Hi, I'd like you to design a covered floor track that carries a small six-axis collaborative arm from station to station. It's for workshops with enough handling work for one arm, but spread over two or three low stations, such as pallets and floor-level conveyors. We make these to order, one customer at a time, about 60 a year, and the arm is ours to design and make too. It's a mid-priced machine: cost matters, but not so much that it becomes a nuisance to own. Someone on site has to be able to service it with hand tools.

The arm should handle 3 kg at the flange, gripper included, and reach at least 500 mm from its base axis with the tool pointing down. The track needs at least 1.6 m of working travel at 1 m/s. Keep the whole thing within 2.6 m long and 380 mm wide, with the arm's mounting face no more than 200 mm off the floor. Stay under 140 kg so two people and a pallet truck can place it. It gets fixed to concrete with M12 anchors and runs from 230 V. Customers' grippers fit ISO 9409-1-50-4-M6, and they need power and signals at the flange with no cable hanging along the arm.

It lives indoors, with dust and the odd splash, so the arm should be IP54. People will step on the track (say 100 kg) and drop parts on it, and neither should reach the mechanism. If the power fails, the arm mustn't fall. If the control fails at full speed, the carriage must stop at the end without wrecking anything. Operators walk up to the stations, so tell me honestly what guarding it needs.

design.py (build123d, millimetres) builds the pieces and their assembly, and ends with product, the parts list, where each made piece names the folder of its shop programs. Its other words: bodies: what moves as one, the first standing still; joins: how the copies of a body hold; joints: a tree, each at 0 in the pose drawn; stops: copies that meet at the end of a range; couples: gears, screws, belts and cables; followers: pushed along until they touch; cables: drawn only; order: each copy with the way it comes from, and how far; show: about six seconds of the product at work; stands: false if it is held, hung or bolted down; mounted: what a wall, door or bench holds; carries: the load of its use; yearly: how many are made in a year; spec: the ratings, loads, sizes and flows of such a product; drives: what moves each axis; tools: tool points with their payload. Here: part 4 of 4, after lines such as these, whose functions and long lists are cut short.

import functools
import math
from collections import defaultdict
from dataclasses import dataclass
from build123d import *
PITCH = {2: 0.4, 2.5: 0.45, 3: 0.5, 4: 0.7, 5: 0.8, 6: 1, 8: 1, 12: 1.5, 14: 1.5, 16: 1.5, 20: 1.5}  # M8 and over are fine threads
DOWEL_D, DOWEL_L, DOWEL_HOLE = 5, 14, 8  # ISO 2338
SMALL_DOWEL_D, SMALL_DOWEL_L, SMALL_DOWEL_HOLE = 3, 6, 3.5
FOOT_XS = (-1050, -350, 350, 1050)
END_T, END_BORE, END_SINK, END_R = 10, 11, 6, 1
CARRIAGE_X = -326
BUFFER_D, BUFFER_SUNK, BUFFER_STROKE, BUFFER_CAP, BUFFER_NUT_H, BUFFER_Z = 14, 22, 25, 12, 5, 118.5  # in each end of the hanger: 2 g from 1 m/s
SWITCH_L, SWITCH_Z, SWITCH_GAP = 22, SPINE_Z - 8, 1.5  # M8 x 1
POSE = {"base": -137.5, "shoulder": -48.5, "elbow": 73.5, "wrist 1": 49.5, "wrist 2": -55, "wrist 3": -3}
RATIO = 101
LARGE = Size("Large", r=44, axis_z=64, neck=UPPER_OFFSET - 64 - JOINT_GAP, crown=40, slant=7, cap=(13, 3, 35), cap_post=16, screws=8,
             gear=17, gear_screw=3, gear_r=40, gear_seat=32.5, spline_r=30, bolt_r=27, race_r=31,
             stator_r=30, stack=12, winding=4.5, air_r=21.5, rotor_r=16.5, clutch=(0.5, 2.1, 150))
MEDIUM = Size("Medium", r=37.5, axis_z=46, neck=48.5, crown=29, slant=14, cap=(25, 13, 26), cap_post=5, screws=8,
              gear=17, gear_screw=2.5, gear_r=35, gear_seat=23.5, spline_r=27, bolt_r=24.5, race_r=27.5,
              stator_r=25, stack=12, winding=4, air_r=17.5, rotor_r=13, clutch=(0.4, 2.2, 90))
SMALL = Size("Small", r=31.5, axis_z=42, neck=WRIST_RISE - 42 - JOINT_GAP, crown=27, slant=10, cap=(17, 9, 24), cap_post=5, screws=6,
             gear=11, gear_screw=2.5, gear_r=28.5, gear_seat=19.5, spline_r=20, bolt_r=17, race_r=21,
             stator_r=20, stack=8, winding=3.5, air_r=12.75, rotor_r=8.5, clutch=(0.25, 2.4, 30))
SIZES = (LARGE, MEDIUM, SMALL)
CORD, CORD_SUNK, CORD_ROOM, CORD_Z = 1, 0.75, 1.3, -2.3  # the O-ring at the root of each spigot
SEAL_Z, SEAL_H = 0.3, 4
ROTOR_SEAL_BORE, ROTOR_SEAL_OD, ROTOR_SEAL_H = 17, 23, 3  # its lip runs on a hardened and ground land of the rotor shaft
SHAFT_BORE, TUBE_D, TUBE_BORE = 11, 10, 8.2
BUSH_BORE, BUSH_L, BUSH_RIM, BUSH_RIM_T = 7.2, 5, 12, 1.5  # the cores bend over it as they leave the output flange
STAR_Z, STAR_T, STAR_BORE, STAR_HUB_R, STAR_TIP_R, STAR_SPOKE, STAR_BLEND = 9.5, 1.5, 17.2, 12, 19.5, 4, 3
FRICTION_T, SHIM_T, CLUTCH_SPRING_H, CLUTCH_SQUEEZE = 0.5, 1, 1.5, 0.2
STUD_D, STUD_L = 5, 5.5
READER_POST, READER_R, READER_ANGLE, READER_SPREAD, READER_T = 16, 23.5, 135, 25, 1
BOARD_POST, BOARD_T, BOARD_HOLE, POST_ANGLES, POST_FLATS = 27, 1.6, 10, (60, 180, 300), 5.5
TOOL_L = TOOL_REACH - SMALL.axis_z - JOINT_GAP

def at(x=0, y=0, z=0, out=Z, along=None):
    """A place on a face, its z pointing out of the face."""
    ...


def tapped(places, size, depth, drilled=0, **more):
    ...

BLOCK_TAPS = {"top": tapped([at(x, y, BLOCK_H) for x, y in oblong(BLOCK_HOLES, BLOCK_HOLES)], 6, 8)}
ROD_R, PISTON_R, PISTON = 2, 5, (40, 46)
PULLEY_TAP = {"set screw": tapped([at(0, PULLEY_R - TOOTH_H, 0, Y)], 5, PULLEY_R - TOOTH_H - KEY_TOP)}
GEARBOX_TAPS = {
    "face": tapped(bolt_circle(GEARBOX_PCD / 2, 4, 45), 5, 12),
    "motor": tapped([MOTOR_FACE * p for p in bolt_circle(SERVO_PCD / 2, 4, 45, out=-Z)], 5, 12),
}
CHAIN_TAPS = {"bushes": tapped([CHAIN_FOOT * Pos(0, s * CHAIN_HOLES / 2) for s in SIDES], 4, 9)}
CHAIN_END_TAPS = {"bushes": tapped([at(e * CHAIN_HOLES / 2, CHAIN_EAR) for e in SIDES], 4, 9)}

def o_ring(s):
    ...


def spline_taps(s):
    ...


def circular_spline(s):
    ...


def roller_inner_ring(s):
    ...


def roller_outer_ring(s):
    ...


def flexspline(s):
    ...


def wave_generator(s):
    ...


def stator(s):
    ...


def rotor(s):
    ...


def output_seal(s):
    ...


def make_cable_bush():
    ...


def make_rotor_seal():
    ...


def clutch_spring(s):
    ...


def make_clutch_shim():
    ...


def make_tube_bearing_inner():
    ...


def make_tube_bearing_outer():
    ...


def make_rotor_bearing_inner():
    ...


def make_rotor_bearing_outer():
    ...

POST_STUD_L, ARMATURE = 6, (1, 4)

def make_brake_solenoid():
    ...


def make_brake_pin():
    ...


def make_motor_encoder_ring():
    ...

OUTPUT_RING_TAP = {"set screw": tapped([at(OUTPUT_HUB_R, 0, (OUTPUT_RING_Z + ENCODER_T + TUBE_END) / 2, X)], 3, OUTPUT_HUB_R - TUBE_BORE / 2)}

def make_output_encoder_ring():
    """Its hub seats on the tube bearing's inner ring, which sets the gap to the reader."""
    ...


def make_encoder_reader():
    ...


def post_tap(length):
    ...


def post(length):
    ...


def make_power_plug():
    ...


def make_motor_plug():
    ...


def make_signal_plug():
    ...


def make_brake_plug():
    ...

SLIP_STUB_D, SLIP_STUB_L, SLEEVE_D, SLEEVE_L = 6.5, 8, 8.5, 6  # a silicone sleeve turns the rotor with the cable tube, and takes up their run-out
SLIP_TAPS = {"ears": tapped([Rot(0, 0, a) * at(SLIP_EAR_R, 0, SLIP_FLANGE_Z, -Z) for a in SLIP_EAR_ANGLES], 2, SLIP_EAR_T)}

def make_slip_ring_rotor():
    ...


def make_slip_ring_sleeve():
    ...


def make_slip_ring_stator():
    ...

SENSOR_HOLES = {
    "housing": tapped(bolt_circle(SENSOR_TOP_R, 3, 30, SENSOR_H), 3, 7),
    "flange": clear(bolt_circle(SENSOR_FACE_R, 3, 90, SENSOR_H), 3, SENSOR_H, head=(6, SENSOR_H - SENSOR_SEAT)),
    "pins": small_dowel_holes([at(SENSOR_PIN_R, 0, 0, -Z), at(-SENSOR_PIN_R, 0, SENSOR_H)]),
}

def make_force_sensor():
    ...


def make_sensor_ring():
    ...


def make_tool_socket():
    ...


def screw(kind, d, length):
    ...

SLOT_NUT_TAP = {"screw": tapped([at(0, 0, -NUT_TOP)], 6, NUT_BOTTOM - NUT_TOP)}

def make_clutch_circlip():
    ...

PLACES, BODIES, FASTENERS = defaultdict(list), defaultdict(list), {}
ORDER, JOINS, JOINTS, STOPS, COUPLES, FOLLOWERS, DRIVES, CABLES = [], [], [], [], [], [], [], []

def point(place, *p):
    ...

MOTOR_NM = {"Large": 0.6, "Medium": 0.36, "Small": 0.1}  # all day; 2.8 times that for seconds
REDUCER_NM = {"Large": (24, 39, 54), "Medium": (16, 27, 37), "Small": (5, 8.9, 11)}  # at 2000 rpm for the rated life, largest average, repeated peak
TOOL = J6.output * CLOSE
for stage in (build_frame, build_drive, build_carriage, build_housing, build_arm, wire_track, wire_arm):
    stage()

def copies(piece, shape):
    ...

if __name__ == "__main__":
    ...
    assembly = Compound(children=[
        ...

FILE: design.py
        *copies("Large flexspline", flexspline(LARGE)),  # Large flexspline
        *copies("Large wave generator", wave_generator(LARGE)),  # Large wave generator
        *copies("Large stator", stator(LARGE)),  # Large stator
        *copies("Large rotor", rotor(LARGE)),  # Large rotor
        *copies("Large O-ring", o_ring(LARGE)),  # Large O-ring
        *copies("Large output seal", output_seal(LARGE)),  # Large output seal
        *copies("Large clutch spring", clutch_spring(LARGE)),  # Large clutch spring
        *copies("Medium circular spline", circular_spline(MEDIUM)),  # Medium circular spline
        *copies("Medium output bearing inner", roller_inner_ring(MEDIUM)),  # Medium output bearing inner
        *copies("Medium output bearing outer", roller_outer_ring(MEDIUM)),  # Medium output bearing outer
        *copies("Medium flexspline", flexspline(MEDIUM)),  # Medium flexspline
        *copies("Medium wave generator", wave_generator(MEDIUM)),  # Medium wave generator
        *copies("Medium stator", stator(MEDIUM)),  # Medium stator
        *copies("Medium rotor", rotor(MEDIUM)),  # Medium rotor
        *copies("Medium O-ring", o_ring(MEDIUM)),  # Medium O-ring
        *copies("Medium output seal", output_seal(MEDIUM)),  # Medium output seal
        *copies("Medium clutch spring", clutch_spring(MEDIUM)),  # Medium clutch spring
        *copies("Small circular spline", circular_spline(SMALL)),  # Small circular spline
        *copies("Small output bearing inner", roller_inner_ring(SMALL)),  # Small output bearing inner
        *copies("Small output bearing outer", roller_outer_ring(SMALL)),  # Small output bearing outer
        *copies("Small flexspline", flexspline(SMALL)),  # Small flexspline
        *copies("Small wave generator", wave_generator(SMALL)),  # Small wave generator
        *copies("Small stator", stator(SMALL)),  # Small stator
        *copies("Small rotor", rotor(SMALL)),  # Small rotor
        *copies("Small O-ring", o_ring(SMALL)),  # Small O-ring
        *copies("Small output seal", output_seal(SMALL)),  # Small output seal
        *copies("Small clutch spring", clutch_spring(SMALL)),  # Small clutch spring
        *copies("Rotor bearing inner", make_rotor_bearing_inner()),  # Rotor bearing inner
        *copies("Rotor bearing outer", make_rotor_bearing_outer()),  # Rotor bearing outer
        *copies("Tube bearing inner", make_tube_bearing_inner()),  # Tube bearing inner
        *copies("Tube bearing outer", make_tube_bearing_outer()),  # Tube bearing outer
        *copies("Rotor seal", make_rotor_seal()),  # Rotor seal
        *copies("Cable bush", make_cable_bush()),  # Cable bush
        *copies("Clutch shim", make_clutch_shim()),  # Clutch shim
        *copies("Clutch circlip", make_clutch_circlip()),  # Clutch circlip
        *copies("Brake solenoid", make_brake_solenoid()),  # Brake solenoid
        *copies("Brake pin", make_brake_pin()),  # Brake pin
        *copies("Motor encoder ring", make_motor_encoder_ring()),  # Motor encoder ring
        *copies("Output encoder ring", make_output_encoder_ring()),  # Output encoder ring
        *copies("Encoder reader", make_encoder_reader()),  # Encoder reader
        *copies("Standoff 16", post(READER_POST)),  # Standoff 16
        *copies("Standoff 27", post(BOARD_POST)),  # Standoff 27
        *copies("Standoff 5", post(SMALL.cap_post)),  # Standoff 5
        *copies("Power plug", make_power_plug()),  # Power plug
        *copies("Signal plug", make_signal_plug()),  # Signal plug
        *copies("Motor plug", make_motor_plug()),  # Motor plug
        *copies("Brake plug", make_brake_plug()),  # Brake plug
        *copies("Slip ring stator", make_slip_ring_stator()),  # Slip ring stator
        *copies("Slip ring rotor", make_slip_ring_rotor()),  # Slip ring rotor
        *copies("Slip ring sleeve", make_slip_ring_sleeve()),  # Slip ring sleeve
        *copies("Force sensor", make_force_sensor()),  # Force sensor
        *copies("Sensor ring", make_sensor_ring()),  # Sensor ring
        *copies("Tool socket", make_tool_socket()),  # Tool socket
        *copies("Cap screw M6x45", screw("Cap", 6, 45)),  # Cap screw M6x45
        *copies("Sunk screw M6x16", screw("Sunk", 6, 16)),  # Sunk screw M6x16
        *copies("Button screw M4x6", screw("Button", 4, 6)),  # Button screw M4x6
        *copies("Cap screw M6x22", screw("Cap", 6, 22)),  # Cap screw M6x22
        *copies("Button screw M4x8", screw("Button", 4, 8)),  # Button screw M4x8
        *copies("Cap screw M6x16", screw("Cap", 6, 16)),  # Cap screw M6x16
        *copies("Set screw M6x45", screw("Set", 6, 45)),  # Set screw M6x45
        *copies("Cap screw M5x16", screw("Cap", 5, 16)),  # Cap screw M5x16
        *copies("Set screw M5x12", screw("Set", 5, 12)),  # Set screw M5x12
        *copies("Cap screw M6x20", screw("Cap", 6, 20)),  # Cap screw M6x20
        *copies("Cap screw M6x50", screw("Cap", 6, 50)),  # Cap screw M6x50
        *copies("Sunk screw M3x10", screw("Sunk", 3, 10)),  # Sunk screw M3x10
        *copies("Sunk screw M6x20", screw("Sunk", 6, 20)),  # Sunk screw M6x20
        *copies("Cap screw M5x30", screw("Cap", 5, 30)),  # Cap screw M5x30
        *copies("Sunk screw M4x16", screw("Sunk", 4, 16)),  # Sunk screw M4x16
        *copies("Cap screw M4x20", screw("Cap", 4, 20)),  # Cap screw M4x20
        *copies("Button screw M6x12", screw("Button", 6, 12)),  # Button screw M6x12
        *copies("Cap screw M5x20", screw("Cap", 5, 20)),  # Cap screw M5x20
        *copies("Cap screw M4x35", screw("Cap", 4, 35)),  # Cap screw M4x35
        *copies("Cap screw M6x30", screw("Cap", 6, 30)),  # Cap screw M6x30
        *copies("Cap screw M3x32", screw("Cap", 3, 32)),  # Cap screw M3x32
        *copies("Cap screw M3x12", screw("Cap", 3, 12)),  # Cap screw M3x12
        *copies("Button screw M3x6", screw("Button", 3, 6)),  # Button screw M3x6
        *copies("Set screw M3x3", screw("Set", 3, 3)),  # Set screw M3x3
        *copies("Cap screw M2.5x22", screw("Cap", 2.5, 22)),  # Cap screw M2.5x22
        *copies("Cap screw M2.5x18", screw("Cap", 2.5, 18)),  # Cap screw M2.5x18
        *copies("Cap screw M2.5x12", screw("Cap", 2.5, 12)),  # Cap screw M2.5x12
        *copies("Cap screw M3x10", screw("Cap", 3, 10)),  # Cap screw M3x10
        *copies("Cap screw M2x5", screw("Cap", 2, 5)),  # Cap screw M2x5
    ])


# ================================================================ the list of pieces
GREY, RED, YELLOW, SILVER, BLUE = "#66686b paint", "#9a1515 paint", "#b8ba20 paint", "#98989c paint", "#6aa3d2 plastic"
ALUMINIUM, STEEL, SHEET = "aluminium 6061-T6", "mild steel S235", "structural steel S355"
MADE = {
    "Beam": ("aluminium 6063-T6", "aluminium"), "Cross member": (ALUMINIUM, "aluminium"), "Foot": (STEEL, "zinc steel"), "Slot bar": (STEEL, GREY),
    "Floor pan": ("galvanised steel DX51D", "zinc steel"), "Side wall": (SHEET, GREY), "Idler end plate": (ALUMINIUM, GREY), "Drive end plate": (ALUMINIUM, GREY),
    "Short cover": (SHEET, RED), "Long cover": (SHEET, RED), "Short saddle": (SHEET, RED), "Long saddle": (SHEET, RED), "Spine": (STEEL, GREY),
    "Stop block": (ALUMINIUM, "aluminium"), "Chain tray": ("galvanised steel DX51D", "zinc steel"), "Switch holder": (ALUMINIUM, "aluminium"),
    "Carriage plate": (ALUMINIUM, YELLOW), "Belt cheek": (ALUMINIUM, YELLOW), "Chain cheek": (ALUMINIUM, YELLOW),
    "Belt hanger": (ALUMINIUM, "aluminium"), "Belt clamp": (ALUMINIUM, "aluminium"), "Switch cam": (STEEL, "zinc steel"),
    "Drive bracket": (ALUMINIUM, "aluminium"), "Idler slide": ("aluminium 7075-T6", "aluminium"), "Tension block": (ALUMINIUM, "aluminium"), "Idler axle": ("steel C45", "steel"),
    "Arm base": (ALUMINIUM, SILVER), "Long neck housing": ("aluminium A356", SILVER), "Forearm bend": ("aluminium A356", SILVER),
    "Upper arm tube": (ALUMINIUM, "#858587 paint"), "Forearm tube": (ALUMINIUM, "#858587 paint"),
    "Tool housing": (ALUMINIUM, SILVER), "Tool flange": ("aluminium 7075-T6", "grey anodised aluminium"), "Brake star": ("alloy steel 42CrMo4", "steel"),
    **{f"{s.name} {piece}": kind for s in SIZES for piece, kind in {
        "housing": ("aluminium A356", SILVER), "cap": ("PA12", BLUE), "gasket": ("rubber EPDM", "black rubber"), "band": ("rubber EPDM", "black rubber"),
        "collar": (ALUMINIUM, SILVER), "output flange": ("aluminium 7075-T6", "aluminium"), "rotor shaft": ("alloy steel 42CrMo4", "steel"),
        "cable tube": ("stainless steel 304", "stainless steel"), "drive board": ("FR4", "green"), "grease wall": (ALUMINIUM, "aluminium")}.items()},
    "Rear wall": (SHEET, GREY), "Pulley support": (ALUMINIUM, "aluminium"), "Clutch hub": ("alloy steel 42CrMo4", "steel"), "Friction ring": ("phosphor bronze", "bronze"),
}


def female(patterns):
    return [{"male": False, "d": h.d, "pitch": PITCH[h.d], "from": point(p, 0, 0, 0), "to": point(p, 0, 0, -h.thread)} for h in patterns.values() if h.thread for p in h.places]


def male(d, length):
    return [{"male": True, "d": d, "pitch": PITCH[d], "from": [0, 0, 0], "to": [0, 0, -length]}]


def bought(name, material, finish, grams, threads=None, **more):
    return {"bought": name, "material": material, "finish": finish, "grams": grams, **({"threads": threads} if threads else {}), **more}


def joint_units(s, grams):
    """The reducers and their thin seals are a gear maker's specials for such arms."""
    gear = f"strain wave reducer, {'flat ' * (s is MEDIUM)}hat unit {s.gear} with crossed roller bearing, {RATIO} to 1, {REDUCER_NM[s.name][0]} N m"
    motor = f"frameless torque motor {2 * s.stator_r} x {s.stack}, bore {2 * s.rotor_r:g}, {MOTOR_NM[s.name]} N m, 48 V, with thermistor"
    thickness, free, newtons = s.clutch
    spring = f"wave washer {STAR_BORE} x {2 * STAR_HUB_R} x {thickness}, 3 waves, free height {free}, {newtons} N at {CLUTCH_SPRING_H}"
    return {
        f"{s.name} circular spline": bought(gear, "alloy steel", "steel", grams[0], female(spline_taps(s))),
        f"{s.name} output bearing inner": bought(gear, "bearing steel", "bright steel", grams[1]),
        f"{s.name} output bearing outer": bought(gear, "bearing steel", "bright steel", grams[2]),
        f"{s.name} flexspline": bought(gear, "alloy steel", "blackened steel", grams[3]),
        f"{s.name} wave generator": bought(gear, "alloy steel", "steel", grams[4]),
        f"{s.name} stator": bought(motor, "laminated steel and copper", "copper", grams[5]),
        f"{s.name} rotor": bought(motor, "steel ring with neodymium magnets", "nickel", grams[6]),
        f"{s.name} O-ring": {"bought": f"ORING {2 * (s.socket_r - CORD):g}x{CORD}"},
        f"{s.name} output seal": bought(f"shaft seal {2 * s.hub_r:g} x {2 * s.gear_r:g} x {SEAL_H}", "rubber NBR", "black rubber", grams[7]),
        f"{s.name} clutch spring": bought(spring, "spring steel", "blackened steel", round(1.7 * thickness, 2), flexible=True),
    }


RAIL_SET, SERVO_SET = "profile rail and carriage 25, low square block, 2216 long, 26.5 kN", "AC servo motor 60, 230 V 400 W, 1.27 N m, absolute encoder, 24 V brake"
GEARBOX_SET, SOLENOID_SET = "right-angle planetary gearbox 60, 10 to 1, 24 N m, 1.5 kN radial, keyed hub 14", "pull solenoid 12 V 1.5 W with return spring, 11 x 8.5, stroke 3"
LEAD_SET, SLIP_SET = "robot cable with earth core, moulded grommet and M23 plug, 48 V 15 A", "capsule slip ring with tapped flange, 4 ways, 48 V 2 A"
CHAIN_SET = "energy chain 30 x 17.5, R 45, 40 links, with end brackets and continuous-flex cable"
BUFFER_SET = "hydraulic shock absorber M14 x 1.5 with return spring, stroke 25, 28 J"
TUBE_BEARING_SET = "ball bearing 6700-2RS, 10 x 15 x 4"
STANDARDS = {"Cap": "ISO4762", "Button": "ISO7380", "Sunk": "ISO10642", "Set": "ISO4026"}
BOUGHT = {
    "Rail": bought(RAIL_SET, "bearing steel", "ground steel", 7130),
    "Guide block": bought(RAIL_SET, "bearing steel", "ground steel", 420, female(BLOCK_TAPS)),
    "Buffer": bought(BUFFER_SET, "steel", "blackened steel", 85, [{**male(BUFFER_D, BUFFER_SUNK)[0], "from": [0, 0, PISTON[1]]}]),
    "Buffer plunger": bought(BUFFER_SET, "hardened steel", "bright steel", 15),
    "Buffer nut": bought("thin lock nut M14 x 1.5, 17 across flats", "steel", "blackened steel", 4, female({"bore": tapped([at(0, 0, BUFFER_NUT_H)], BUFFER_D, BUFFER_NUT_H)})),
    "Belt": bought("timing belt AT10, 32 wide, open, 4630 long, steel cords", "TPU", "black rubber", 850, flexible=True),
    "Drive pulley": bought("timing pulley AT10, 25 teeth, 32 mm belt, hub 25, bore 16, keyway", "aluminium", "aluminium", 480, female(PULLEY_TAP)),
    "Idler pulley": bought("timing pulley AT10, 25 teeth, 32 mm belt, two seats 47", "aluminium", "aluminium", 320),
    "Idler bearing inner": {"bought": "BEARING 6204"}, "Idler bearing outer": {"bought": "BEARING 6204"},
    "Pulley bearing inner": {"bought": "BEARING 6805"}, "Pulley bearing outer": {"bought": "BEARING 6805"},
    "Circlip": bought("shaft circlip DIN 471 20 x 1.2, groove 19 x 1.3", "spring steel", "blackened steel", 1.3),
    "Gearbox case": bought(GEARBOX_SET, "aluminium and steel", "aluminium", 1150, female(GEARBOX_TAPS)),
    "Gearbox output": bought(GEARBOX_SET, "alloy steel", "steel", 330),
    "Gearbox input": bought(GEARBOX_SET, "alloy steel", "steel", 220),
    "Key": bought("parallel key DIN 6885 A 5 x 5 x 25", "steel C45", "steel", 4.7),
    "Servo case": bought(SERVO_SET, "aluminium and steel", "black paint", 1250),
    "Servo rotor": bought(SERVO_SET, "steel", "steel", 450),
    "Energy chain": bought(CHAIN_SET, "PA6", "black plastic", 400, female(CHAIN_TAPS)),
    "Chain moving end": bought(CHAIN_SET, "PA6", "black plastic", 20, female(CHAIN_END_TAPS)),
    "Proximity switch": bought("inductive proximity switch M8 x 22, 24 V, 2 mm", "stainless steel", "stainless steel", 8, male(8, -SWITCH_L)),
    "Cable gland": {"bought": "GLAND M12"},
    "Earth lug": bought("bare ring terminal 2.5 mm2, M4", "copper, tinned", "tin", 1.2),
    "Lock washer": bought("spring lock washer DIN 127 M4, pressed flat", "spring steel", "zinc steel", 0.2),
    "Cable clip": bought("P-clip for 8 mm cable, 10 wide, M4", "PA6", "black plastic", 0.8),
    "Hole plug": bought("blind grommet for an 8 mm hole in 2 mm sheet", "rubber EPDM", "black rubber", 0.4),
    "Sealing washer": {"bought": "NYLON M3", "finish": "black plastic"},
    "Lock nut": {"bought": "ISO4032 M6"},
    "Switch nut": {"bought": "ISO4035 M8x1"},
    "Power socket": bought("circular connector M23, 8 pins, panel, thread M20, 250 V 20 A", "brass", "nickel", 60, male(20, END_T)),
    "Signal socket": bought("circular connector M12 A, 8 pins, panel, thread M16, 30 V 2 A", "brass", "nickel", 22, male(16, END_T)),
    "Arm socket": bought("circular connector M17, 4 pins and earth, panel, thread M16, 60 V 14 A", "brass", "nickel", 38, male(16, END_T)),
    "Encoder socket": bought("circular connector M8, 6 pins, panel, thread M12, 30 V 1.5 A", "brass", "nickel", 14, male(12, END_T)),
    "Arm outlet": bought("angled surface socket M23, 6 ways, female, 48 V 20 A", "zinc", "nickel", 110),
    "Slot nut": bought("T-slot nut for profile, slot 10, M6, slide-in, steel, with earthing points", "steel", "zinc steel", 18, female(SLOT_NUT_TAP)),
    "Dowel": {"bought": f"ISO2338 {DOWEL_D}x{DOWEL_L}"},
    "Small dowel": {"bought": f"ISO2338 {SMALL_DOWEL_D}x{SMALL_DOWEL_L}"},
    "Base lead": bought(LEAD_SET, "rubber", "black rubber", 35),
    "Lead sleeve": bought(LEAD_SET, "PVC", "#b4b8c4 plastic", 5),
    "Lead plug": bought(LEAD_SET, "zinc", "#55524e paint", 95),
    **joint_units(LARGE, (70, 195, 300, 45, 45, 156, 62, 6)),
    **joint_units(MEDIUM, (42, 54, 130, 30, 45, 110, 44, 5)),
    **joint_units(SMALL, (33, 28, 68, 20, 15, 60, 22, 4)),
    "Rotor bearing inner": {"bought": "BEARING 6802"}, "Rotor bearing outer": {"bought": "BEARING 6802"},  # sealed: the front one keeps the grease out of the shaft's bore
    "Tube bearing inner": bought(TUBE_BEARING_SET, "bearing steel", "bright steel", 0.7), "Tube bearing outer": bought(TUBE_BEARING_SET, "bearing steel", "bright steel", 1.3),
    "Rotor seal": bought(f"shaft seal {ROTOR_SEAL_BORE} x {ROTOR_SEAL_OD} x {ROTOR_SEAL_H}", "rubber FKM", "black rubber", 1),
    "Cable bush": bought(f"flanged cable bush {BUSH_BORE} x {TUBE_BORE} x {BUSH_L}", "PA6", "black plastic", 0.2),
    "Clutch shim": bought("shim ring 17 x 24 x 1, steel, DIN 988", "steel", "steel", 1.8),
    "Clutch circlip": bought("shaft circlip DIN 471 17 x 1, groove 16.2 x 1.1", "spring steel", "blackened steel", 0.8),
    "Brake solenoid": bought(SOLENOID_SET, "steel and copper", "zinc steel", 6, male(STUD_D, STUD_L)),
    "Brake pin": bought(SOLENOID_SET, "hardened steel", "steel", 1),
    "Motor encoder ring": bought("magnetic encoder ring 25, bore 18, incremental", "steel and ferrite", "blackened steel", 3.5),
    "Output encoder ring": bought("magnetic encoder ring 25 on a set-screw hub, bore 10, absolute 18 bit", "steel and ferrite", "blackened steel", 11, female(OUTPUT_RING_TAP)),
    "Encoder reader": bought("double-sided magnetic encoder reader, 3.3 V, SPI", "FR4", "green", 2),
    **{f"Standoff {n}": bought(f"hexagon standoff M3 x {n}, male and female, stud {POST_STUD_L}", "brass", "brass", round(0.2 * n, 1), male(3, POST_STUD_L) + female(post_tap(n)))
       for n in (READER_POST, BOARD_POST, LARGE.cap_post, SMALL.cap_post)},
    "Power plug": bought("right-angle board header with keyed plug, 4 ways, pitch 3, 12.5 A", "PA6", "white plastic", 1),
    "Motor plug": bought("right-angle board header with keyed plug, 5 ways, pitch 2.5, 8 A", "PA6", "white plastic", 1),
    "Signal plug": bought("right-angle board header with keyed plug, 8 ways, pitch 1.25, 1 A", "PA6", "white plastic", 0.3),
    "Brake plug": bought("right-angle board header with keyed plug, 2 ways, pitch 1.25, 1 A", "PA6", "white plastic", 0.1),
    "Slip ring stator": bought(SLIP_SET, "aluminium", "aluminium", 3, female(SLIP_TAPS)),
    "Slip ring rotor": bought(SLIP_SET, "PC", "black plastic", 1),
    "Slip ring sleeve": bought(f"silicone coupling sleeve {SLIP_STUB_D} x {SLEEVE_D} x {SLEEVE_L}", "silicone", "grey rubber", 0.2),
    "Force sensor": bought("six-axis force and torque sensor 50, with tool I/O, 48 V, RS-485", "aluminium", "aluminium", 60, female(SENSOR_HOLES)),
    "Sensor ring": bought("soft O-ring 55 x 2, EPDM, 40 Shore A", "rubber EPDM", "black rubber", 0.7),
    "Tool socket": bought("circular connector M8, 8 pins, panel, 30 V 1.5 A", "brass", "nickel", 4, male(8, 7)),
    **{piece: {"bought": f"{STANDARDS[kind]} M{d}x{length}", "finish": "blackened steel"} for piece, (kind, d, length) in FASTENERS.items()},
}


def reach(base, shoulder, elbow, spin):
    angles = {"base": base, "shoulder": shoulder, "elbow": elbow, "wrist 1": shoulder + elbow - 90, "wrist 2": -90, "wrist 3": spin}
    return {name: angle - POSE[name] for name, angle in angles.items()}


product = {
    "name": "Seventh-axis floor track with a six-axis collaborative arm",
    "yearly": 60,
    "pieces": {**{piece: {"folder": piece.lower().replace(" ", "_"), "material": material, "finish": finish} for piece, (material, finish) in MADE.items()}, **BOUGHT},
    "bodies": dict(BODIES),
    "joins": JOINS,
    "joints": JOINTS,  # the controller keeps the arm off the track and off itself
    "stops": STOPS,
    "couples": COUPLES,
    "followers": FOLLOWERS,
    "drives": DRIVES,
    "tools": [{"on": "Tool flange-1", "at": point(TOOL, 0, 0, -TOOL_L), "payload_kg": 3}],
    # Supply rails, all fused in the control cabinet. Its two-channel emergency stop brakes all motors, then cuts the amplifier (STO), the 48 V and the brake's 24 V.
    # The track is not force-limited: the cell's guard or area scanner, on the same safety inputs, stops it before a person is within reach.
    #   230 V three-phase, 2.8 A (8.4 A peak), servo amplifier -> Power socket-1 -> orange cable 4 x 1 + 2 x 0.5 mm2 -> servo
    #   protective earth -> the same socket -> servo case, and Earth lug-1 on the end plate -> beams and walls by their screws, spine and covers by a second wire
    #     and Arm socket-1 -> the earth core of the chain's cable and of the base lead -> the lug on the carriage plate, whose bare seat carries the arm
    #   24 V 0.3 A, amplifier's brake output -> Power socket-1 and the orange cable -> servo brake
    #   5 V 0.2 A, amplifier -> Encoder socket-1 -> green cable -> servo encoder
    #   24 V 0.1 A, safety inputs -> Signal socket-1 -> three grey cables -> two limit switches and the home switch
    #   48 V, 4 A (12 A peak, to which the controller plans the six joints' moves), with RS-485 -> Arm socket-1 -> energy chain -> Arm outlet-1 -> base lead (drawn unplugged)
    #     -> red and black cores 1.5 mm2 and the white pair, through each cable tube from board to board -> slip ring -> force sensor -> tool socket
    #     a braking clamp at 54 V, on the arm's side of the cabinet's contactor, takes what the motors give back
    # Each drive board feeds its motor (three blue leads, 5.5 A peak; white pair to its thermistor), its brake solenoid (two yellow leads, 12 V) and its encoder reader (grey lead, 3.3 V).
    "cables": CABLES,
    "order": ORDER,  # earth screws have lock washers and jack screws lock nuts; all others go in with medium threadlocker
    "show": [
        {"move": {"track": -850 - CARRIAGE_X, **reach(0, 15, 80, 0)}, "seconds": 1.6},
        {"move": reach(0, 40, 85, 0), "seconds": 0.6},
        {"move": reach(0, 10, 75, 0), "seconds": 0.6},
        {"move": {"track": 850 - CARRIAGE_X, **reach(-180, 15, 80, 180)}, "seconds": 2.4},
        {"move": reach(-180, 40, 85, 180), "seconds": 0.6},
        {"move": {"track": 0, **dict.fromkeys(POSE, 0)}, "seconds": 1.8},
    ],
    "carries": [{"on": ["Tool flange-1"], "newtons": 30}],
    "stands": False,
    "mounted": [f"Foot-{k + 1}" for k in range(len(FOOT_XS))],
    "spec": {"grams": 109000, "volts": 230},  # the track's servo; the arm takes 48 V
}
